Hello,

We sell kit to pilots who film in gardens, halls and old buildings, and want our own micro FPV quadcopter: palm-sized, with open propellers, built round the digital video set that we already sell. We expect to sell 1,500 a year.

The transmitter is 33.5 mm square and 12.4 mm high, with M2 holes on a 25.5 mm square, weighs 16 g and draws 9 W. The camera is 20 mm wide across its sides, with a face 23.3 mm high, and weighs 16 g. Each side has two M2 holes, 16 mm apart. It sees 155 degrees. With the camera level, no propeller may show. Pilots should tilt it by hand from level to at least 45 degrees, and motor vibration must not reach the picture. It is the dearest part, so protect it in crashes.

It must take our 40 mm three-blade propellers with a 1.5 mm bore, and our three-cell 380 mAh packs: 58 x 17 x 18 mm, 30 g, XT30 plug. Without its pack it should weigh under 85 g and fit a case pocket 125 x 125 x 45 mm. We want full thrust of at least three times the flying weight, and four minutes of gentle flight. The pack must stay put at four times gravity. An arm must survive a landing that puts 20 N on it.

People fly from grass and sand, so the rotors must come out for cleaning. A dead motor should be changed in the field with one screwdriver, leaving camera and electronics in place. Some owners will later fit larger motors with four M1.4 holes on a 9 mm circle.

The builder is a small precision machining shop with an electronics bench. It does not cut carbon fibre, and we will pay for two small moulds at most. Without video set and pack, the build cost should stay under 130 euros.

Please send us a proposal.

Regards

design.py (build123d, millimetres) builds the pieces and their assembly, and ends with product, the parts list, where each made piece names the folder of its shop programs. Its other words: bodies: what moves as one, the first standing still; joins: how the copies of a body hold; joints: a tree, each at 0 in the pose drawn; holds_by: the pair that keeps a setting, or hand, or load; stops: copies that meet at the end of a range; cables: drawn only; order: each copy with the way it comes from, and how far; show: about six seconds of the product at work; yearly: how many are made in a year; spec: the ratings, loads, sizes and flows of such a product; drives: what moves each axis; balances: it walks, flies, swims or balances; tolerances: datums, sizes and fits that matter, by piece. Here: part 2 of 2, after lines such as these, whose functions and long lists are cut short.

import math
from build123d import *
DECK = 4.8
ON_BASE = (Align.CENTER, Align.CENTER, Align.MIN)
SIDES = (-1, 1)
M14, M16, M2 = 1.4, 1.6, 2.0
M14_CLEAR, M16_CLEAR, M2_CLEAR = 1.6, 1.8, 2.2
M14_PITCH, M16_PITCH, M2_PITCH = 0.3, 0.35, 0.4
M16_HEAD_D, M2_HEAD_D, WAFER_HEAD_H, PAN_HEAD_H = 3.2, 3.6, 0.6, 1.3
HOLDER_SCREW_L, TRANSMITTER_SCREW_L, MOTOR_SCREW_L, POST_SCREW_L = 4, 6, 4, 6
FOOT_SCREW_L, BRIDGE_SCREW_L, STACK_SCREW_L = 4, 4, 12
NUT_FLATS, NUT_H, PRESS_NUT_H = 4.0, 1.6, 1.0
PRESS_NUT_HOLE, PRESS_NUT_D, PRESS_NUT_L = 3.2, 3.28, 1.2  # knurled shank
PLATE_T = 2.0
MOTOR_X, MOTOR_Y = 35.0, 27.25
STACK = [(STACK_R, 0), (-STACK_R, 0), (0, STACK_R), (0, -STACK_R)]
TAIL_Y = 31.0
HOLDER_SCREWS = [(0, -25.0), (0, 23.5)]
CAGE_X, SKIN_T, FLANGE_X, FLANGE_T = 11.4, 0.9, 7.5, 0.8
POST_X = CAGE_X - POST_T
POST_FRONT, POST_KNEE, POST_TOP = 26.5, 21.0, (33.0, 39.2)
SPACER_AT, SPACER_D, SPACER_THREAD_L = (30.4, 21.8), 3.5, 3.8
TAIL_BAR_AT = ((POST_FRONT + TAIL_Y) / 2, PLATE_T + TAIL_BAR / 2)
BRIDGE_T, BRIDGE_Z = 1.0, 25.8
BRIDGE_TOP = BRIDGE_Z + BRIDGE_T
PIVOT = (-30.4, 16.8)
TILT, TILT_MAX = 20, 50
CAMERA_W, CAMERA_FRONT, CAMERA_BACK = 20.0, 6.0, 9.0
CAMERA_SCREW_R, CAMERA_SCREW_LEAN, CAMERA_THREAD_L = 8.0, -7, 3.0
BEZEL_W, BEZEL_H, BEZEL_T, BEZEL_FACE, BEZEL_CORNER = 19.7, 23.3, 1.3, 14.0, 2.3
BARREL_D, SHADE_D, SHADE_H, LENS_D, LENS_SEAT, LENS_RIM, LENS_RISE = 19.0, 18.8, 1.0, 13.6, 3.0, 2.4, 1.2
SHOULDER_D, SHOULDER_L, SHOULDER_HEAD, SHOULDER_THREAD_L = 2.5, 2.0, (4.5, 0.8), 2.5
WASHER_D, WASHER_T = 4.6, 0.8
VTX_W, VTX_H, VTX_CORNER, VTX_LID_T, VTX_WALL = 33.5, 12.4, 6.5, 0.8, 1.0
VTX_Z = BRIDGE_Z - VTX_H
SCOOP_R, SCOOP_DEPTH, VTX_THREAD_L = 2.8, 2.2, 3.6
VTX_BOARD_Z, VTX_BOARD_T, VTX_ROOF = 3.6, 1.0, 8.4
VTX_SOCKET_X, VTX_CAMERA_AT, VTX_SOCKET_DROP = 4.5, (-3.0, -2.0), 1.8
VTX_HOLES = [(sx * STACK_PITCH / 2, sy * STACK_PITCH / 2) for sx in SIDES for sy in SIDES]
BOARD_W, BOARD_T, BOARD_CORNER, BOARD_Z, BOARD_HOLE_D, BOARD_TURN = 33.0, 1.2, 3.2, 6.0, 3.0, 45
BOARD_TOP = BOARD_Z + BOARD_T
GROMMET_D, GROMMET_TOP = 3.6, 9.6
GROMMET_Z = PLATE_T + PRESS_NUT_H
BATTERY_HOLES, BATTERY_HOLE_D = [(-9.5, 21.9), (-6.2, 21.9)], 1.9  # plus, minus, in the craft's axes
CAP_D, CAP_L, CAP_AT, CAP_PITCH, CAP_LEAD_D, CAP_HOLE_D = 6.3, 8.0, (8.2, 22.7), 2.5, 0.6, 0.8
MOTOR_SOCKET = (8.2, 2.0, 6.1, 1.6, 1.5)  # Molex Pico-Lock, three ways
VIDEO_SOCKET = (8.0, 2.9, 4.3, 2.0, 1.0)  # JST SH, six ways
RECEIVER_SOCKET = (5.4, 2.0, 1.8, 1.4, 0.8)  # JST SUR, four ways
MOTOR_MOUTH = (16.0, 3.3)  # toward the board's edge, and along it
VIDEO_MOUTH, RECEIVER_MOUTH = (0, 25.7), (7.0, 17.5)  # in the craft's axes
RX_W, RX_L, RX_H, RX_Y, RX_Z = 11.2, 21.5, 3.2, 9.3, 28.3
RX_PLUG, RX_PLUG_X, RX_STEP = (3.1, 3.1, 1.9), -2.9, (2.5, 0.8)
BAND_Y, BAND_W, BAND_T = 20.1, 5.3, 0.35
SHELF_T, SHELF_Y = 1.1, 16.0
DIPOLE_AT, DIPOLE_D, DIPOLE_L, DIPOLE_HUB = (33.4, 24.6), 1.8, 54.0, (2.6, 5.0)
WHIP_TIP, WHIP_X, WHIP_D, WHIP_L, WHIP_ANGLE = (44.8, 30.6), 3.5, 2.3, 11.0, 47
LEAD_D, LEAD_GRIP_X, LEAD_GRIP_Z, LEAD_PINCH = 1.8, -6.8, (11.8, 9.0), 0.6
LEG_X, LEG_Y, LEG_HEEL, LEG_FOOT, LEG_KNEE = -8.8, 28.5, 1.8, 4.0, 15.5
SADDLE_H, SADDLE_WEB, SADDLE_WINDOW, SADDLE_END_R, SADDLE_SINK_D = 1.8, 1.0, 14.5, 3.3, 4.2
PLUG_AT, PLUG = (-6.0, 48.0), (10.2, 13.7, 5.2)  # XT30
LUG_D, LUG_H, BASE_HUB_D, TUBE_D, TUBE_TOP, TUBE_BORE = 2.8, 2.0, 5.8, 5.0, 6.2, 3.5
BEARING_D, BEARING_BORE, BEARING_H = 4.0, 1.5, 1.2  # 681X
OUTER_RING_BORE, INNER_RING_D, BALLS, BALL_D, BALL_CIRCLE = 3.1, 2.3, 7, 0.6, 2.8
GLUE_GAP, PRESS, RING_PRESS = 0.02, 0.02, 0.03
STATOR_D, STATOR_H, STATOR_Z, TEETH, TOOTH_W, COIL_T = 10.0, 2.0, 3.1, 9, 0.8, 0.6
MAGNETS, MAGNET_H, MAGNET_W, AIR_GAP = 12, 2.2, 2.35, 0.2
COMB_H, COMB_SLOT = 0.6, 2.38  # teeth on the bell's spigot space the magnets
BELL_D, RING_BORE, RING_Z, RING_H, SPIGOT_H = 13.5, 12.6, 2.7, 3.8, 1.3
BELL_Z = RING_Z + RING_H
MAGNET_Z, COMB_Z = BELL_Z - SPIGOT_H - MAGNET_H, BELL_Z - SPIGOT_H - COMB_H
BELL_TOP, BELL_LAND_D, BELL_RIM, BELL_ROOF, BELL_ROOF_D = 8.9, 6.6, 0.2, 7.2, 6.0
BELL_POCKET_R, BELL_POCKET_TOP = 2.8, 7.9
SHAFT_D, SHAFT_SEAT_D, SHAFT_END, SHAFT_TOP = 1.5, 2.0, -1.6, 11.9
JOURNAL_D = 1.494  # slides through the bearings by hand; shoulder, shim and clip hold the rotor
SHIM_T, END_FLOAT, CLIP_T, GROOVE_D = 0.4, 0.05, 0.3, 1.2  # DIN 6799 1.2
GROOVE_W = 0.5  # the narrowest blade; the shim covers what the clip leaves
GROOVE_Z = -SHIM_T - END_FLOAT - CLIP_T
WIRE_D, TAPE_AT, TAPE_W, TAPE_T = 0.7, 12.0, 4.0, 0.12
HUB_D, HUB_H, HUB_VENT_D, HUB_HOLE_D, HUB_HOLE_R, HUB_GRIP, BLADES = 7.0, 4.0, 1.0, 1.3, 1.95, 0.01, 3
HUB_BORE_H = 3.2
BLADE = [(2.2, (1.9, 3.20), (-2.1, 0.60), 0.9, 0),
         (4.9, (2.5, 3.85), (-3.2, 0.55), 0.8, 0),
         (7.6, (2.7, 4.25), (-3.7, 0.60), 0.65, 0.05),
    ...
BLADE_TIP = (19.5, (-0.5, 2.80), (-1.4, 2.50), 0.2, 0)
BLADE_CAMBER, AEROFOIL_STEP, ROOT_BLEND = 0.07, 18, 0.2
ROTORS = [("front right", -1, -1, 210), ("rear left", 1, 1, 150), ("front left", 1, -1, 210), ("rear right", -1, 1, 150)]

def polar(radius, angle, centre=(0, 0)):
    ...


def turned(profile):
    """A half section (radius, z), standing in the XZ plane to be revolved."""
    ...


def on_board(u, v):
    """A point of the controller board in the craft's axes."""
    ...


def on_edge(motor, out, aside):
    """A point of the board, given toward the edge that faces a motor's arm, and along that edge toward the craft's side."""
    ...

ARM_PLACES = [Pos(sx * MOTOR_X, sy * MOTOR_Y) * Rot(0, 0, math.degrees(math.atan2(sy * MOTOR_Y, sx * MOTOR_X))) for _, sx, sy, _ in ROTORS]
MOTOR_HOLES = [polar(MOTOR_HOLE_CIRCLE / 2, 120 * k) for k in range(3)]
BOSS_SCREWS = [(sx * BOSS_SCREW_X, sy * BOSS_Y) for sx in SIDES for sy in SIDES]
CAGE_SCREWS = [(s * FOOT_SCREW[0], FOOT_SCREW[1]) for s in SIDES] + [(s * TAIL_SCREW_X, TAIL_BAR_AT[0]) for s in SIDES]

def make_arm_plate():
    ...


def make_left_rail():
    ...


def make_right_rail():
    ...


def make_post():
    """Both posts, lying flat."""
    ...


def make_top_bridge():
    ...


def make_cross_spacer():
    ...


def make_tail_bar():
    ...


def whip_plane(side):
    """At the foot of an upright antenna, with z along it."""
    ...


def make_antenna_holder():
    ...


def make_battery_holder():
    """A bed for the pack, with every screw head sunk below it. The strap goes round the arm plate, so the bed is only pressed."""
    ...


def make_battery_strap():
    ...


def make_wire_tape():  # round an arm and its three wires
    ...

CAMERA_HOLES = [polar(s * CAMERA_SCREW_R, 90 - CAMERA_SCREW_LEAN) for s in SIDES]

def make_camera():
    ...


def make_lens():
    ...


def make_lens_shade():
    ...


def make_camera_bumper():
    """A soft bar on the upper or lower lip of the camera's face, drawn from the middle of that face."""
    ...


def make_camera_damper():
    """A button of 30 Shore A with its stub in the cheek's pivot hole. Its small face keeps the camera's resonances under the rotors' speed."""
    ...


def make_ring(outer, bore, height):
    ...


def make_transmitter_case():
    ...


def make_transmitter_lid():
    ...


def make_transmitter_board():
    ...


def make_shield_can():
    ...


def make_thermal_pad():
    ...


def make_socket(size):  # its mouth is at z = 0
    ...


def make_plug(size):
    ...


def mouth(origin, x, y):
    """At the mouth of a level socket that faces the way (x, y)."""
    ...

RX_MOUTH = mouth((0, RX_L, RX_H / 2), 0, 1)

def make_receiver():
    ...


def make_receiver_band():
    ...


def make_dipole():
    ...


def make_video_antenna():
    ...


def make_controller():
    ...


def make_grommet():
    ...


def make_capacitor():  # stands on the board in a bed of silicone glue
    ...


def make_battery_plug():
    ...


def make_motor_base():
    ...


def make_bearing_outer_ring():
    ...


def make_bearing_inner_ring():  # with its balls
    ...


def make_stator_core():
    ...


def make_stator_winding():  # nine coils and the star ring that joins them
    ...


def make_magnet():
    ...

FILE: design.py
def make_balancing_putty():  # a dab between two magnets, where and as large as the balancer asks
    outer = RING_BORE / 2
    with BuildPart() as putty:
        revolve(turned([(outer - 0.8, MAGNET_Z), (outer, MAGNET_Z), (outer, COMB_Z - 0.2), (outer - 0.8, COMB_Z - 0.2)]).rotate(Axis.Z, 180 / MAGNETS - 2), axis=Axis.Z, revolution_arc=4)
    return putty.part


BELL_INSIDE = [(BELL_ROOF_D / 2, BELL_ROOF), (RING_BORE / 2 - 0.6, BELL_Z - 0.1), (RING_BORE / 2 - 0.6, COMB_Z)]


def make_bell():
    spigot = (RING_BORE + RING_PRESS) / 2
    with BuildPart() as bell:
        revolve(turned([(SHAFT_SEAT_D / 2, BELL_ROOF), *BELL_INSIDE, (spigot - 0.1, COMB_Z), (spigot, COMB_Z + 0.3), (spigot, BELL_Z), (BELL_D / 2, BELL_Z),
                        (BELL_D / 2, BELL_Z + BELL_RIM), (BELL_LAND_D / 2, BELL_TOP), (SHAFT_SEAT_D / 2, BELL_TOP)]), axis=Axis.Z)
        # A slot for each magnet
        with BuildSketch(Plane.XY.offset(COMB_Z)):
            with PolarLocations(spigot, MAGNETS):
                Rectangle(2, COMB_SLOT)
        extrude(amount=COMB_H, mode=Mode.SUBTRACT)
        # A ring-shaped pocket, as wide as the slots, lightens the roof
        with BuildSketch(Plane.XY.offset(BELL_Z)):
            Circle(BELL_POCKET_R + COMB_SLOT / 2)
            Circle(BELL_POCKET_R - COMB_SLOT / 2, mode=Mode.SUBTRACT)
        extrude(amount=BELL_POCKET_TOP - BELL_Z, mode=Mode.SUBTRACT)
    return bell.part


def make_flux_ring():
    return make_ring(BELL_D, RING_BORE, RING_H)


def make_shaft():
    journal, seat, stub, groove = JOURNAL_D / 2, (SHAFT_SEAT_D + PRESS) / 2, SHAFT_D / 2, GROOVE_D / 2
    with BuildPart() as shaft:
        revolve(turned([(0, SHAFT_END), (journal - 0.1, SHAFT_END), (journal, SHAFT_END + 0.1), (journal, GROOVE_Z), (groove, GROOVE_Z),
                        (groove, GROOVE_Z + GROOVE_W), (journal, GROOVE_Z + GROOVE_W), (journal, TUBE_TOP), (seat, TUBE_TOP), (seat, BELL_TOP - 0.1), (seat - 0.1, BELL_TOP),
                        (stub, BELL_TOP), (stub, SHAFT_TOP - 0.2), (stub - 0.2, SHAFT_TOP), (0, SHAFT_TOP)]), axis=Axis.Z)
    return shaft.part


def make_shaft_clip():
    with BuildPart() as clip:
        with BuildSketch():
            Circle(1.45)
            Circle(GROOVE_D / 2, mode=Mode.SUBTRACT)
            Rectangle(2, GROOVE_D - 0.1, align=(Align.MIN, Align.CENTER), mode=Mode.SUBTRACT)
        extrude(amount=CLIP_T)
    return clip.part


def blade_section(row, hand):
    """A cambered aerofoil with a round nose, a thin tail and a spine along its back."""
    x, lead, trail, thickness, spine = row
    nose, chord = Vector(x, hand * lead[0], lead[1]), Vector(0, hand * (trail[0] - lead[0]), trail[1] - lead[1])
    up = Vector(0, hand * chord.Z, -hand * chord.Y).normalized()
    angles, points = range(AEROFOIL_STEP - 180, 180, AEROFOIL_STEP), []
    for angle in angles:
        cos, sin = polar(1, angle)
        lift = BLADE_CAMBER * chord.length * sin ** 2 + thickness / 2 * sin * (1 + cos / 3) + spine * max(sin, 0) ** 24
        points.append(nose + chord * (1 - cos) / (1 - polar(1, angles[0])[0]) + up * lift)
    return Face(Wire([Edge.make_spline(points, parameters=list(angles)), Edge.make_line(points[-1], points[0])]))


def make_propeller(hand):
    """hand 1 turns anticlockwise, seen from above."""
    bore = (SHAFT_D - HUB_GRIP) / 2
    with BuildPart() as blade:
        loft([blade_section(row, hand) for row in BLADE])
        loft([blade_section(row, hand) for row in (BLADE[-1], BLADE_TIP)])
    with BuildPart() as propeller:
        Cylinder(HUB_D / 2, HUB_H, rotation=(0, 0, 60), align=ON_BASE)
        with PolarLocations(0, BLADES):
            add(blade.part)
        fillet(propeller.edges().filter_by(lambda e: e.geom_type == GeomType.BSPLINE and abs(math.hypot((e @ 0.5).X, (e @ 0.5).Y) - HUB_D / 2) < 0.01), ROOT_BLEND)
        # Bore with its lead-in
        revolve(turned([(0, 0), (bore + 0.15, 0), (bore, 0.25), (bore, HUB_BORE_H), (HUB_VENT_D / 2, HUB_BORE_H + 0.4), (0, HUB_BORE_H + 0.4)]), axis=Axis.Z, mode=Mode.SUBTRACT)
        Hole(HUB_VENT_D / 2)
        with Locations(*[(s * HUB_HOLE_R, 0) for s in SIDES]):
            Hole(HUB_HOLE_D / 2)
    return propeller.part


def make_anticlockwise_propeller():
    return make_propeller(1)


def make_clockwise_propeller():
    return make_propeller(-1)


# ---------------------------------------------------------------- screws and nuts

def make_screw(d, length, head_d, head_h, key=0.0, shoulder=None):
    """With a hexagon socket of size key, or else a cross recess. A shoulder (diameter, length) is part of the length."""
    neck = [(d / 2, -shoulder[1]), (shoulder[0] / 2, -shoulder[1]), (shoulder[0] / 2, 0)] if shoulder else [(d / 2, 0)]
    with BuildPart() as screw:
        revolve(turned([(0, -length), (d / 2 - 0.2, -length), (d / 2, 0.2 - length), *neck, (head_d / 2, 0), (head_d / 2, head_h, (0.3 if key else 0.45) * head_h), (0, head_h)]), axis=Axis.Z)
        with BuildSketch(Plane.XY.offset(head_h)):
            if key:
                RegularPolygon(key / 2, 6, major_radius=False)
            else:
                Rectangle(0.75 * d, 0.22 * d)
                Rectangle(0.22 * d, 0.75 * d)
        extrude(amount=-min(0.55 * head_h + 0.2, head_h - 0.1), mode=Mode.SUBTRACT)
    return screw.part


def make_nut(height, shank=0.0):
    """With a shank under it, it is a press nut."""
    flats = NUT_FLATS / 2
    with BuildPart() as nut:
        with BuildSketch():
            RegularPolygon(flats, 6, major_radius=False)
        extrude(amount=height)
        revolve(turned([(M2 / 2, 0), (flats, 0), (flats + 0.4, 0.25), (flats + 0.4, height - 0.25), (flats, height), (M2 / 2, height)]), axis=Axis.Z, mode=Mode.INTERSECT)
        if shank:
            revolve(turned([(M2 / 2, -shank), (PRESS_NUT_D / 2 - 0.2, -shank), (PRESS_NUT_D / 2, 0.3 - shank), (PRESS_NUT_D / 2, 0), (M2 / 2, 0)]), axis=Axis.Z)
    return nut.part


# ---------------------------------------------------------------- places

CRAFT = Pos(0, 0, DECK)
UPSIDE_DOWN = Rot(180, 0, 0)
MOTORS = [CRAFT * place * Pos(0, 0, PLATE_T) for place in ARM_PLACES]
PROPELLERS = [CRAFT * Pos(sx * MOTOR_X, sy * MOTOR_Y, PLATE_T + BELL_TOP) * Rot(0, 0, angle) for _, sx, sy, angle in ROTORS]
CAMERA = CRAFT * Pos(0, *PIVOT) * Rot(-TILT, 0, 0)
TRANSMITTER = CRAFT * Pos(0, 0, VTX_Z)
RECEIVER = CRAFT * Pos(0, RX_Y, RX_Z)
BEARING_Z = (0, TUBE_TOP - BEARING_H)
MOTOR_PLUGS = [CRAFT * mouth((*on_board(*on_edge(k, *MOTOR_MOUTH)), BOARD_TOP + MOTOR_SOCKET[1] / 2), sx, sy) for k, (_, sx, sy, _) in enumerate(ROTORS)]
VIDEO_PLUG = CRAFT * mouth((*VIDEO_MOUTH, BOARD_TOP + VIDEO_SOCKET[1] / 2), 0, 1)
RECEIVER_PLUGS = [CRAFT * Pos(*RECEIVER_MOUTH, BOARD_TOP + RECEIVER_SOCKET[2]), RECEIVER * RX_MOUTH]


def facing(side, x, at):
    """On the side face at x, at the point (y, z), with z pointing outward."""
    return Pos(side * x, *at) * Rot(0, side * 90, 0)


if __name__ == "__main__":
    base, core, winding, magnet = make_motor_base(), make_stator_core(), make_stator_winding(), make_magnet()
    bell, flux_ring, shaft, clip = make_bell(), make_flux_ring(), make_shaft(), make_shaft_clip()
    outer_ring, inner_ring = make_bearing_outer_ring(), make_bearing_inner_ring()
    shim = make_ring(INNER_RING_D, SHAFT_D + 0.05, SHIM_T)
    anticlockwise, clockwise = make_anticlockwise_propeller(), make_clockwise_propeller()
    damper, washer, post, putty = make_camera_damper(), make_ring(WASHER_D, SHOULDER_D, WASHER_T), make_post(), make_balancing_putty()
    grommet, corner_mount, whip = make_grommet(), make_ring(3.6, M2_CLEAR, SCOOP_DEPTH), make_video_antenna()
    motor_socket, motor_plug, receiver_plug = make_socket(MOTOR_SOCKET), make_plug(MOTOR_SOCKET), make_plug(RECEIVER_SOCKET)
    motor_screw, stack_screw = make_screw(M14, MOTOR_SCREW_L, 2.6, 0.8), make_screw(M2, STACK_SCREW_L, M2_HEAD_D, PAN_HEAD_H)
    camera_screw = make_screw(M2, SHOULDER_L + SHOULDER_THREAD_L, *SHOULDER_HEAD, key=1.5, shoulder=(SHOULDER_D, SHOULDER_L))
    holder_screw, transmitter_screw = (make_screw(M2, length, M2_HEAD_D, WAFER_HEAD_H, key=1.5) for length in (HOLDER_SCREW_L, TRANSMITTER_SCREW_L))
    post_screw, cage_screw, bridge_screw = (make_screw(M16, length, M16_HEAD_D, WAFER_HEAD_H) for length in (POST_SCREW_L, FOOT_SCREW_L, BRIDGE_SCREW_L))
    nut, press_nut, tape, bumper = make_nut(NUT_H), make_nut(PRESS_NUT_H, PRESS_NUT_L), make_wire_tape(), make_camera_bumper()

    assembly = Compound(children=[
        CRAFT * make_arm_plate(),  # Arm plate-1
        CRAFT * make_left_rail(),  # Left rail-1
        CRAFT * make_right_rail(),  # Right rail-1
        CRAFT * Plane.YZ.offset(POST_X).location * post,  # Left post-1
        CRAFT * Plane.YZ.offset(-CAGE_X).location * post,  # Right post-1
        CRAFT * Pos(0, 0, BRIDGE_Z) * make_top_bridge(),  # Top bridge-1
        CRAFT * facing(1, 0, SPACER_AT) * make_cross_spacer(),  # Cross spacer-1
        CRAFT * Pos(0, *TAIL_BAR_AT) * make_tail_bar(),  # Tail bar-1
        CRAFT * make_antenna_holder(),  # Antenna holder-1
        CRAFT * make_battery_holder(),  # Battery holder-1
        CRAFT * make_battery_strap(),  # Battery strap-1
        *[CRAFT * Pos(*at, PLATE_T) * press_nut for at in HOLDER_SCREWS + STACK],  # Press nut
        *[CRAFT * Pos(*at, -SADDLE_WEB) * UPSIDE_DOWN * holder_screw for at in HOLDER_SCREWS],  # Holder screw
        *[CRAFT * arm * Pos(-TAPE_AT, 0, 0) * tape for arm in ARM_PLACES],  # Wire tape
        *[CRAFT * Pos(*at) * UPSIDE_DOWN * cage_screw for at in CAGE_SCREWS],  # Cage screw
        *[CRAFT * Pos(*at, BRIDGE_Z) * UPSIDE_DOWN * bridge_screw for at in BOSS_SCREWS],  # Bridge screw
        *[CRAFT * facing(s, CAGE_X, hole) * post_screw for hole in (SPACER_AT, TAIL_BAR_AT) for s in SIDES],  # Post screw
        CAMERA * make_camera(),  # Camera-1
        CAMERA * Pos(0, LENS_SEAT - BEZEL_FACE, 0) * Rot(90, 0, 0) * make_lens(),  # Lens-1
        CAMERA * Pos(0, SHADE_H - BEZEL_FACE, 0) * Rot(90, 0, 0) * make_lens_shade(),  # Lens shade-1
        *[CAMERA * Pos(0, -BEZEL_FACE, 0) * Rot(0, turn, 0) * bumper for turn in (0, 180)],  # Camera bumper
        *[CAMERA * facing(s, CAMERA_W / 2, (0, 0)) * damper for s in SIDES],  # Camera damper
        *[CAMERA * facing(s, CAGE_X, hole) * washer for s in SIDES for hole in CAMERA_HOLES],  # Camera washer
        *[CAMERA * facing(s, CAMERA_W / 2 + SHOULDER_L, hole) * camera_screw for s in SIDES for hole in CAMERA_HOLES],  # Camera screw
        TRANSMITTER * make_transmitter_case(),  # Transmitter case-1
        TRANSMITTER * make_transmitter_lid(),  # Transmitter lid-1
        TRANSMITTER * make_transmitter_board(),  # Transmitter board-1
        TRANSMITTER * Pos(6, 6, VTX_BOARD_Z - 1.6) * make_shield_can(),  # Transmitter shield-1
        TRANSMITTER * Pos(2, -3, VTX_BOARD_Z + VTX_BOARD_T + 1.8) * make_thermal_pad(),  # Transmitter thermal pad-1
        *[CRAFT * Pos(*at, BRIDGE_Z - SCOOP_DEPTH) * corner_mount for at in VTX_HOLES],  # Corner mount
        *[CRAFT * Pos(*at, BRIDGE_TOP) * transmitter_screw for at in VTX_HOLES],  # Transmitter screw
        RECEIVER * make_receiver(),  # Receiver-1
        CRAFT * Pos(0, BAND_Y, RX_Z - SHELF_T) * make_receiver_band(),  # Receiver band-1
        CRAFT * facing(1, 0, DIPOLE_AT) * make_dipole(),  # Receiver antenna-1
        *[CRAFT * whip_plane(s).location * whip for s in SIDES],  # Video antenna
        CRAFT * Pos(0, 0, BOARD_Z) * Rot(0, 0, BOARD_TURN) * make_controller(),  # Controller-1
        CRAFT * Pos(*CAP_AT, BOARD_TOP) * make_capacitor(),  # Capacitor-1
        *[place * motor_socket for place in MOTOR_PLUGS],  # Motor socket
        *[place * motor_plug for place in MOTOR_PLUGS],  # Motor plug
        VIDEO_PLUG * make_socket(VIDEO_SOCKET),  # Video socket-1
        VIDEO_PLUG * make_plug(VIDEO_SOCKET),  # Video plug-1
        RECEIVER_PLUGS[0] * make_socket(RECEIVER_SOCKET),  # Receiver socket-1
        *[place * receiver_plug for place in RECEIVER_PLUGS],  # Receiver plug
        Pos(*PLUG_AT, 0) * make_battery_plug(),  # Battery plug-1
        *[CRAFT * Pos(*at) * UPSIDE_DOWN * stack_screw for at in STACK],  # Stack screw
        *[CRAFT * Pos(*at, GROMMET_Z) * grommet for at in STACK],  # Grommet
        *[CRAFT * Pos(*at, GROMMET_TOP) * nut for at in STACK],  # Stack nut
        *[motor * base for motor in MOTORS],  # Motor base
        *[motor * Pos(*at, -PLATE_T) * UPSIDE_DOWN * motor_screw for motor in MOTORS for at in MOTOR_HOLES],  # Motor screw
        *[motor * Pos(0, 0, STATOR_Z) * Rot(0, 0, 180) * core for motor in MOTORS],  # Stator core
        *[motor * Pos(0, 0, STATOR_Z) * Rot(0, 0, 180) * winding for motor in MOTORS],  # Stator winding
        *[motor * Pos(0, 0, z) * outer_ring for motor in MOTORS for z in BEARING_Z],  # Bearing outer ring
        *[motor * Pos(0, 0, z) * inner_ring for motor in MOTORS for z in BEARING_Z],  # Bearing inner ring
        *[motor * shaft for motor in MOTORS],  # Shaft
        *[motor * Pos(0, 0, -SHIM_T) * shim for motor in MOTORS],  # Shim
        *[motor * Pos(0, 0, GROOVE_Z) * clip for motor in MOTORS],  # Shaft clip
        *[motor * bell for motor in MOTORS],  # Bell
        *[motor * Pos(0, 0, RING_Z) * flux_ring for motor in MOTORS],  # Flux ring
        *[motor * Pos(0, 0, MAGNET_Z) * Rot(0, 0, 360 * k / MAGNETS) * magnet for motor in MOTORS for k in range(MAGNETS)],  # Magnet
        *[motor * putty for motor in MOTORS],  # Balancing putty
        *[place * anticlockwise for place in PROPELLERS[:2]],  # Anticlockwise propeller
        *[place * clockwise for place in PROPELLERS[2:]],  # Clockwise propeller
    ])


# ---------------------------------------------------------------- product

def made(folder, material, finish, **more):
    return {"folder": folder, "material": material, "finish": finish, **more}


def bought(name, material, finish, grams, **more):
    return {"bought": name, "material": material, "finish": finish, "grams": grams, **more}


def thread(d, pitch, start, end, male=False):
    return {"male": male, "d": d, "pitch": pitch, "from": list(start), "to": list(end)}


def screw(name, d, pitch, length, grams, start=0.0):
    return bought(name, "steel", "blackened steel", grams, threads=[thread(d, pitch, (0, 0, -start), (0, 0, -length), True)])


def copies(piece, *numbers):
    return [f"{piece}-{n}" for n in numbers]


def of_motor(piece, motor, each=1):
    """The copies of a piece that belong to motor 1 to 4."""
    return copies(piece, *range((motor - 1) * each + 1, motor * each + 1))


def propeller_of(motor):
    return f"Anticlockwise propeller-{motor}" if motor <= 2 else f"Clockwise propeller-{motor - 2}"


def put(what, way=None, travel=20, **more):
    return {"put": [what] if isinstance(what, str) else what, **({"from": list(way), "travel": travel} if way else {}), **more}


def at(x, y, z):
    return [x, y, z + DECK]


def point(place, x, y, z):
    return list((place * Pos(x, y, z)).position)


def way(place, x, y, z):
    return list((place * Pos(x, y, z)).position - place.position)


UP, DOWN, LEFT, RIGHT, AFT, FORE = (0, 0, 1), (0, 0, -1), (1, 0, 0), (-1, 0, 0), (0, 1, 0), (0, -1, 0)
FOUR = (1, 2, 3, 4)
LAMINATE = "FR4"
PRINTED, SOFT = "PA12", "TPU"
BLACK = "#2c2c2e plastic"
VIDEO_SET = "digital video transmitter 33.5 x 33.5, 7.4 to 26.4 V 9 W"
CAMERA_UNIT = "digital FPV camera 1/1.3 inch 4K 155 degrees, 20 mm"
STATOR = "wound stator 1002 for a brushless motor, 9 teeth, 8000 rpm/V 0.31 ohm 11.1 V 4.5 A, 180 C enamel"
BEARING = "ball bearing 681X 1.5 x 4 x 1.2"
SOCKETS = [*copies("Motor socket", *FOUR), "Video socket-1", "Receiver socket-1"]
TRANSMITTER_PARTS = ["Transmitter case-1", "Transmitter lid-1", "Transmitter board-1", "Transmitter shield-1", "Transmitter thermal pad-1"]


def motor_steps(n):
    """Each rotor is spun on a balancer and brought to 0.002 g mm (G6.3) with putty, then slides into its bearings."""
    lower, upper = ([f"Bearing outer ring-{k}", f"Bearing inner ring-{k}"] for k in (2 * n - 1, 2 * n))
    return [{"group": f"rotor {n}", "steps": [put(f"Bell-{n}"), put(f"Shaft-{n}", DOWN), put(f"Flux ring-{n}", DOWN), put(of_motor("Magnet", n, MAGNETS), DOWN),
                                             put(f"Balancing putty-{n}", DOWN)]},
            {"group": f"motor {n}", "steps": [put(f"Motor base-{n}"), put(lower, DOWN), put(upper, UP), put([f"Stator core-{n}", f"Stator winding-{n}"], UP),
                                             put(f"@rotor {n}", UP), put(f"Shim-{n}", DOWN), put(f"Shaft clip-{n}", way(MOTORS[n - 1], -1, 0, 0), 10)]},
            put(f"@motor {n}", UP), put(of_motor("Motor screw", n, 3), DOWN)]


def past(place, heading):
    """A point of a cable, given in the craft's axes."""
    return ["frame", at(*place), list(heading)]


def pin(plug, size, k, sense=1):
    """Where a wire leaves a plug, k pitches from its middle; with sense -1 it ends there."""
    return ["frame", point(plug, k * size[4], 0, size[3]), way(plug, 0, 0, sense)]


def cable(d, finish, *through):
    return {"d": d, "finish": finish, "through": list(through)}


def phase_wire(motor, phase):
    place = MOTORS[motor]
    inward, side, low = way(place, -1, 0, 0), phase * (WIRE_D + 0.1), WIRE_D / 2 + 0.05
    return cable(WIRE_D, "black rubber", ["frame", point(place, -3.9, side, STATOR_Z - COIL_T), way(place, -0.7, 0, -1)],
                 *[["frame", point(place, end * (TAPE_W / 2 + 1) - TAPE_AT, side, low), inward] for end in (1, -1)], pin(MOTOR_PLUGS[motor], MOTOR_SOCKET, phase, -1))


def battery_lead(k, finish):
    height = LEAD_GRIP_Z[k]
    return cable(LEAD_D, finish, past((*BATTERY_HOLES[k], BOARD_TOP + LEAD_D / 2), ((0.6, 1, 1), (0, 1, 0.4))[k]), past((LEAD_GRIP_X, LEG_Y, height), AFT), past((LEAD_GRIP_X, TAIL_Y + 2.5, height), AFT),
                 past((PLUG_AT[0] + 5 * k - 2.5, PLUG_AT[1], PLUG[2] / 2 - DECK), (0, 1, -0.3)))


def receiver_wire(k, finish):
    """Up behind the transmitter, clear of the bridge, over the holder's sleeve and round into the receiver's rear end."""
    x = RECEIVER_MOUTH[0] + 0.45 * k - 0.1
    return cable(0.4, finish, pin(RECEIVER_PLUGS[0], RECEIVER_SOCKET, k), past((x, 18.4, 16.5), (0, 0.4, 1)), past((x, 24, 24.5), (0, 1, 1.2)), past((x, 32, RX_Z + RX_H / 2), AFT),
                 past((3.5, 35.7 + 0.6 * k, RX_Z + RX_H / 2), RIGHT), pin(RECEIVER_PLUGS[1], RECEIVER_SOCKET, k, -1))


def harness_wire(k):
    """One of the six wires from the controller's video socket to the transmitter's. They loop between the posts."""
    high = VTX_Z + 2.3
    return cable(0.6, "red rubber" if k == -2.5 else "black rubber", pin(VIDEO_PLUG, VIDEO_SOCKET, k), past((-0.9 * k, TAIL_Y + 0.5, 12.2), UP),
                 past((-0.8 * k, POST_FRONT + 1, high), FORE), past((-0.8 * k, VTX_W / 2 - VTX_WALL, high), FORE))


def antenna_lead(side):
    foot, z = whip_plane(side), VTX_Z + VTX_BOARD_Z - 1.5
    return cable(1.1, "black rubber", past((side * VTX_SOCKET_X, 14.5, z), AFT), past((side * VTX_SOCKET_X, VTX_W / 2, z), AFT), past((side * WHIP_X, 26, z), AFT),
                 past(foot.origin - foot.z_dir * 6, foot.z_dir), past(foot.origin, foot.z_dir))


product = {
    "name": "Micro FPV quadcopter",
    "yearly": 1500,
    "pieces": {
        "Arm plate": made("arm_plate", LAMINATE, BLACK),
        "Left rail": made("left_rail", "aluminium 7075-T6", "aluminium"),
        "Right rail": made("right_rail", "aluminium 7075-T6", "aluminium"),
        "Left post": made("post", LAMINATE, BLACK),
        "Right post": made("post", LAMINATE, BLACK),
        "Top bridge": made("top_bridge", LAMINATE, BLACK),
        "Cross spacer": made("cross_spacer", "aluminium 6061-T6", "black anodised aluminium"),
        "Tail bar": made("tail_bar", "aluminium 6061-T6", "black anodised aluminium"),
        "Antenna holder": made("antenna_holder", SOFT, BLACK),
        "Battery holder": made("battery_holder", PRINTED, BLACK),
        "Camera damper": made("camera_damper", "silicone", "black rubber"),
        "Camera bumper": made("camera_bumper", SOFT, BLACK),
        "Controller": made("controller", "FR4", "#d8d9db plastic"),
        "Motor base": made("motor_base", "aluminium 7075-T6", "black anodised aluminium"),
        "Bell": made("bell", "aluminium 7075-T6", "aluminium"),
        "Flux ring": made("flux_ring", "free-cutting steel 11SMnPb30", "nickel"),
        "Shaft": made("shaft", "stainless steel 420", "stainless steel"),
        "Anticlockwise propeller": bought("three-blade propeller 1608, 40 mm, for a 1.5 shaft, anticlockwise", "PC", "#454547 plastic", 0.3),
        "Clockwise propeller": bought("three-blade propeller 1608, 40 mm, for a 1.5 shaft, clockwise", "PC", "#454547 plastic", 0.3),
        "Stator core": bought(STATOR, "electrical steel", "steel", 0.5),
        "Stator winding": bought(STATOR, "copper", "copper", 0.35),
        "Magnet": bought("arc magnet N52SH 12.56 x 10.4 x 2.2, 2.35 wide", "neodymium", "nickel", 0.043),
        "Balancing putty": bought("two-part epoxy balancing putty", "epoxy", "#3060c0 plastic", 0.001),
        "Bearing outer ring": bought(BEARING, "steel", "steel", 0.05),
        "Bearing inner ring": bought(BEARING, "steel", "steel", 0.03),
        "Shim": bought("shim washer 1.5 x 2.3 x 0.4", "brass", "brass", 0.008),
        "Shaft clip": bought("E-clip 1.2 x 0.3", "spring steel", "blackened steel", 0.01, flexible=True),
        "Camera": bought(CAMERA_UNIT, "aluminium", "#303032 plastic", 14.9,
                         threads=[thread(M2, M2_PITCH, (s * CAMERA_W / 2, *hole), (s * (CAMERA_W / 2 - CAMERA_THREAD_L), *hole)) for s in SIDES for hole in CAMERA_HOLES]),
        "Lens": bought(CAMERA_UNIT, "glass", "#0a1020 plastic", 1.3),
        "Lens shade": bought(CAMERA_UNIT, "PC", "#060606 rubber", 0.2),
        "Camera washer": bought("silicone washer 2.5 x 4.6 x 0.8, 30 Shore A", "silicone", "black rubber", 0.011),
        "Transmitter case": bought(VIDEO_SET, "aluminium", "#363638 paint", 8.5,
                                   threads=[thread(M2, M2_PITCH, (*hole, VTX_H - SCOOP_DEPTH), (*hole, VTX_H - SCOOP_DEPTH - VTX_THREAD_L)) for hole in VTX_HOLES]),
        "Transmitter lid": bought(VIDEO_SET, "aluminium", "#363638 paint", 2.0),
        "Transmitter board": bought(VIDEO_SET, "FR4", "#23302a plastic", 4.0),
        "Transmitter shield": bought(VIDEO_SET, "nickel silver", "nickel", 0.4),
        "Transmitter thermal pad": bought(VIDEO_SET, "silicone", "#9db7e0 plastic", 0.7),
        "Corner mount": bought("nylon spacer 2.2 x 3.6 x 2.2", "PA6", BLACK, 0.016),
        "Receiver": bought("2.4 GHz control receiver 5 V 0.1 A, sleeved, U.FL", "FR4", "#48484a plastic", 0.8),
        "Receiver band": bought("self-fusing silicone tape 6 mm", "silicone", "#ececee plastic", 0.05),
        "Receiver antenna": bought("2.4 GHz T dipole antenna, U.FL", "TPE", BLACK, 0.4),
        "Video antenna": bought("5.8 GHz sleeve antenna, U.FL", "TPE", BLACK, 0.3),
        "Capacitor": bought("polymer capacitor 220 uF 25 V, 6.3 x 8", "aluminium", "black plastic", 0.4),
        "Motor socket": bought("socket Molex Pico-Lock 504050-0391, 3 ways, 3.5 A", "PA6", BLACK, 0.09),
        "Motor plug": bought("plug Molex Pico-Lock 504051-0301, 3 ways, 3.5 A", "PA6", BLACK, 0.06),
        "Video socket": bought("socket JST SH SM06B-SRSS-TB, 6 ways, 1 A", "PA6", "#efe6cf plastic", 0.09),
        "Video plug": bought("plug JST SH SHR-06V-S, 6 ways, 1 A", "PA6", "#efe6cf plastic", 0.06),
        "Receiver socket": bought("socket JST SUR BM04B-SURS-TF, 4 ways, 0.5 A", "PA6", "#efe6cf plastic", 0.02),
        "Receiver plug": bought("plug JST SUR 04SUR-32S, 4 ways, 0.5 A", "PA6", "#48484a plastic", 0.02),
        "Battery plug": bought("XT30 plug 15 A, 30 A peak", "PA6", "#e8b818 plastic", 0.9),
        "Battery strap": bought("rubber-lined hook-and-loop strap 8 x 120", "fabric", "black fabric", 0.4),
        "Grommet": bought("silicone stack grommet M2 x 6.6", "silicone", "#dcdde0 plastic", 0.05),
        "Motor screw": screw("pan head screw M1.4x4, cross recess", M14, M14_PITCH, MOTOR_SCREW_L, 0.065),
        "Camera screw": screw("low head shoulder screw M2, shoulder 2.5 x 2, hexagon socket 1.5", M2, M2_PITCH, SHOULDER_L + SHOULDER_THREAD_L, 0.2, SHOULDER_L),
        "Holder screw": screw("wafer head screw M2x4, hexagon socket 1.5", M2, M2_PITCH, HOLDER_SCREW_L, 0.12),
        "Press nut": bought("knurled press nut M2 for a 3.2 hole, hexagon flange 4 x 1", "steel", "blackened steel", 0.13, threads=[thread(M2, M2_PITCH, (0, 0, -PRESS_NUT_L), (0, 0, PRESS_NUT_H))]),
        "Wire tape": bought("acetate cloth tape 4 mm", "fabric", "black fabric", 0.01),
        "Transmitter screw": screw("wafer head screw M2x6, hexagon socket 1.5", M2, M2_PITCH, TRANSMITTER_SCREW_L, 0.16),
        "Post screw": screw("wafer head screw M1.6x6, cross recess", M16, M16_PITCH, POST_SCREW_L, 0.1),
        "Cage screw": screw("wafer head screw M1.6x4, cross recess", M16, M16_PITCH, FOOT_SCREW_L, 0.08),
        "Bridge screw": screw("wafer head screw M1.6x4, cross recess", M16, M16_PITCH, BRIDGE_SCREW_L, 0.08),
        "Stack screw": bought("nylon pan head screw M2x12, cross recess", "PA6", BLACK, 0.05, threads=[thread(M2, M2_PITCH, (0, 0, 0), (0, 0, -STACK_SCREW_L), True)]),
        # Its whole thread grips, and the screw stands two pitches out of it
        "Stack nut": bought("self-locking nylon hexagon nut M2, 4 x 1.6", "PA6", BLACK, 0.02, threads=[thread(M2, M2_PITCH, (0, 0, 0), (0, 0, NUT_H))]),
    },
    "bodies": {
        "frame": ["Arm plate-1"],
        "camera": ["Camera-1", "Lens-1", "Lens shade-1", *copies("Camera bumper", 1, 2), *copies("Camera damper", 1, 2), *copies("Camera washer", *FOUR), *copies("Camera screw", *FOUR)],
        **{f"{name} rotor": [f"Shaft-{n}", f"Bell-{n}", f"Flux ring-{n}", f"Shim-{n}", f"Shaft clip-{n}", f"Balancing putty-{n}", propeller_of(n),
                             *of_motor("Magnet", n, MAGNETS), *of_motor("Bearing inner ring", n, 2)]
           for n, (name, *_) in zip(FOUR, ROTORS)},
    },
    "joins": [
        *[join for n in FOUR for join in (
            [f"Shaft-{n}", f"Bell-{n}", "press"], [f"Flux ring-{n}", f"Bell-{n}", "press"], [propeller_of(n), f"Shaft-{n}", "press"],  # over the knurl
            [f"Stator core-{n}", f"Motor base-{n}", "glue"], [f"Balancing putty-{n}", f"Flux ring-{n}", "glue"],
            *[[ring, f"Motor base-{n}", "glue"] for ring in of_motor("Bearing outer ring", n, 2)],
            *[[magnet, f"Flux ring-{n}", "glue"] for magnet in of_motor("Magnet", n, MAGNETS)])],
        *[[piece, "Antenna holder-1", "press"] for piece in ("Receiver antenna-1", "Video antenna-1", "Video antenna-2")],
        *[[nut, "Arm plate-1", "press"] for nut in copies("Press nut", *range(1, 7))],
        # The tapes are sticky as well
        *[[tape, "Arm plate-1", "tie"] for tape in copies("Wire tape", *FOUR)],
        ["Receiver band-1", "Receiver-1", "tie"], ["Receiver band-1", "Antenna holder-1", "tie"],
        *[[piece, "Camera-1", "glue"] for piece in copies("Camera bumper", 1, 2)],
        ["Capacitor-1", "Controller-1", "solder"], ["Capacitor-1", "Controller-1", "glue"],
        *[[socket, "Controller-1", "solder"] for socket in SOCKETS],
        *[[socket.replace("socket", "plug"), socket, "press"] for socket in SOCKETS], ["Receiver plug-2", "Receiver-1", "press"],
    ],
    "joints": [
        *[{"name": name, "type": "hinge", "on": "frame", "moves": f"{name} rotor", "at": point(place, 0, 0, STATOR_Z), "axis": [0, 0, sx * sy]}
          for place, (name, sx, sy, _) in zip(MOTORS, ROTORS)],
        {"name": "camera tilt", "type": "hinge", "on": "frame", "moves": "camera", "at": at(0, *PIVOT), "axis": [-1, 0, 0], "range": [-TILT, TILT_MAX - TILT],
         "holds_by": ["Camera washer-4", "Left rail-1"]},  # both cheeks are squeezed between dampers and washers, and no screw is slackened to tilt
    ],
    "stops": [{"joint": "camera tilt", "at": angle, "between": ["Camera screw-4", "Left rail-1"]} for angle in (-TILT, TILT_MAX - TILT)],
    # 8000 rpm/V gives 1.19 mN m an ampere; winding, wires and bridge have 0.5 ohm when hot. With a 30 g pack it hovers at 38000 rpm on 1.3 mN m, 1.3 A a motor.
    # Full throttle leaves 9 V of back-EMF at 72000 rpm: 4.1 A, 4.6 mN m and 0.93 N a rotor, 3.5 times the weight. Of its 45 W a motor then loses 9, and stays under 120 C
    "drives": [{"joint": name, "by": [f"Stator core-{n}", f"Flux ring-{n}"], "rated": 0.0024, "peak": 0.0048, "speed": 432000, "brake": False} for n, (name, *_) in zip(FOUR, ROTORS)],

    # Supply rails:
    #   VBAT   11.1 V, 17.5 A at full throttle, from a 3S 380 mAh 90C pack (sold apart) by the XT30 plug and two 20 AWG leads, 220 uF across it.
    #          As on such craft there is no fuse: the controller reads the voltage and a shunt, and holds the throttle back at 20 A,
    #          or at 0.8 A + 15.2 A x duty in its setting for larger motors, which keeps their plugs at 3.1 A rms a contact
    #   +9V    0.1 A, from a step-down converter on the controller: gate drivers
    #   +5V    0.3 A, from a second converter: receiver and 3.3 V regulator
    #   +3V3   0.2 A, from that regulator: processors, inertial sensor, log memory
    # Loads:
    #   four motors, 4.1 A each      three half bridges each on the controller; three 28 AWG wires taped along each arm to a keyed plug, 3.3 A rms a contact;
    #                                no brake, no encoder (back-EMF). A speed controller gives a quarter duty until its rotor turns, and cuts out on a stall
    #   video transmitter, 0.8 A     VBAT and a serial port by the six-wire harness, plugged at both ends; it feeds the camera by the camera cable, and two antennas by coaxial leads
    #   receiver, 0.1 A              +5V and a serial port by four wires, plugged at both ends; a coaxial lead to the dipole
    #   stop                         on the radio's arming switch or loss of signal the firmware turns all half bridges off; the plug isolates
    "cables": [
        *[phase_wire(motor, phase) for motor in range(4) for phase in (-1, 0, 1)],
        battery_lead(0, "red rubber"), battery_lead(1, "black rubber"),
        *[antenna_lead(s) for s in SIDES],
        *[harness_wire(k - 2.5) for k in range(6)],
        cable(1.2, "black rubber", ["camera", point(CAMERA, 5, CAMERA_BACK, 0), way(CAMERA, 0, 1, 0)], past((8.5, -13, 11), (0.6, 1, 0)), past((10.5, -7.5, 11.3), AFT),
              past((4.5, VTX_CAMERA_AT[1], 12), RIGHT), past((VTX_CAMERA_AT[0] + 1.6, VTX_CAMERA_AT[1], VTX_Z - VTX_SOCKET_DROP / 2), RIGHT)),
        # The receiver's four wires, and its lead to the dipole
        *[receiver_wire(k - 1.5, finish) for k, finish in enumerate(("red rubber", "black rubber", "#707074 rubber", "#404048 rubber"))],
        cable(0.8, "black rubber", past((RX_PLUG_X - RX_PLUG[0] / 2, RX_Y + RX_PLUG[1] / 2, RX_Z + RX_H + 0.7), (-1, 0.8, 0)), past((-6.7, 17, 31), (0, 1, -0.3)), past((-7, 29.8, 29.8), AFT),
              past((-3.8, DIPOLE_AT[0], 29), LEFT), past((0, DIPOLE_AT[0], DIPOLE_AT[1] + DIPOLE_HUB[0] / 2), DOWN)),
    ],
    "order": [
        put("Arm plate-1"), put(copies("Press nut", *range(1, 7)), UP),
        *[step for n in FOUR for step in motor_steps(n)], put(copies("Stack screw", *FOUR), DOWN),
        put("Battery holder-1", DOWN), put(copies("Holder screw", 1, 2), DOWN), put("Battery strap-1", in_place="threaded"),
        {"group": "controller", "steps": [put("Controller-1"), put(SOCKETS, UP), put("Capacitor-1", UP), put(copies("Grommet", *FOUR), UP)]},
        put("@controller", UP), put(copies("Stack nut", *FOUR), UP), put("Receiver plug-1", UP),
        *[put(f"Motor plug-{n}", way(place, 0, 0, 1), 6) for n, place in zip(FOUR, MOTOR_PLUGS)], put(copies("Wire tape", *FOUR), in_place="wound"),
        {"group": "tail", "steps": [put("Antenna holder-1"), put("Cross spacer-1", LEFT), put("Receiver antenna-1", RIGHT, 40),
                                    put(copies("Video antenna", 1, 2), whip_plane(1).z_dir), put("Receiver-1", UP), put("Receiver band-1", in_place="wound")]},
        {"group": "cage", "steps": [
            put(TRANSMITTER_PARTS), put(copies("Corner mount", *FOUR), UP), put("Top bridge-1", UP), put(copies("Transmitter screw", *FOUR), UP),
            put("Right rail-1", UP, 40), put(copies("Bridge screw", 1, 2), DOWN),
            put("@tail", LEFT, 50), put("Right post-1", RIGHT), put("Post screw-1", RIGHT),
            put("Left rail-1", LEFT, 25), put(copies("Bridge screw", 3, 4), DOWN), put("Left post-1", LEFT), put("Post screw-2", LEFT),
            put("Camera damper-1", LEFT, 5), put("Camera damper-2", RIGHT, 5), put(["Camera-1", "Lens-1", "Lens shade-1"], way(CAMERA, 0, -1, 0), 30),
            put(copies("Camera washer", 1, 2), RIGHT), put(copies("Camera screw", 1, 2), RIGHT),
            put(copies("Camera washer", 3, 4), LEFT), put(copies("Camera screw", 3, 4), LEFT),
            put(copies("Camera bumper", 1, 2), way(CAMERA, 0, -1, 0), 10),
            put("Tail bar-1", DOWN), put("Post screw-3", RIGHT), put("Post screw-4", LEFT)]},
        put("@cage", UP, 40), put(copies("Cage screw", *FOUR), DOWN),
        put("Video plug-1", AFT), put("Receiver plug-2", AFT, 5), put("Battery plug-1", AFT),
        put([propeller_of(n) for n in FOUR], UP),
    ],
    "show": [
        {"move": {"camera tilt": -TILT}, "seconds": 0.8},
        {"move": {"camera tilt": TILT_MAX - TILT}, "seconds": 1.2},
        {"move": {"camera tilt": 0, **{name: 360 for name, *_ in ROTORS}}, "seconds": 1.2},
        {"move": {name: 2880 for name, *_ in ROTORS}, "seconds": 3, "steady": True},
    ],
    "balances": True,
    # Spigot and bore are held about their drawn sizes, so that every flux ring is tight on its bell
    "tolerances": {"Bell": {"features": [{"at": [(RING_BORE + RING_PRESS) / 2, 0, BELL_Z - SPIGOT_H / 2], "size": "js7"}]},
                   "Flux ring": {"features": [{"at": [RING_BORE / 2, 0, RING_H / 2], "size": "JS7"}]}},
    "spec": {"grams": 70, "volts": 11.1,
             "loads": [*[{"on": propeller_of(n), "newtons": 0.93, "way": list(UP), "at": point(MOTORS[n - 1], 0, 0, SHAFT_TOP)} for n in FOUR],
                       {"on": "Battery strap-1", "newtons": 1.2, "way": list(DOWN)},
                       {"on": "Arm plate-1", "newtons": 20, "way": list(UP), "at": point(MOTORS[2], 0, 0, -PLATE_T)}]},
}
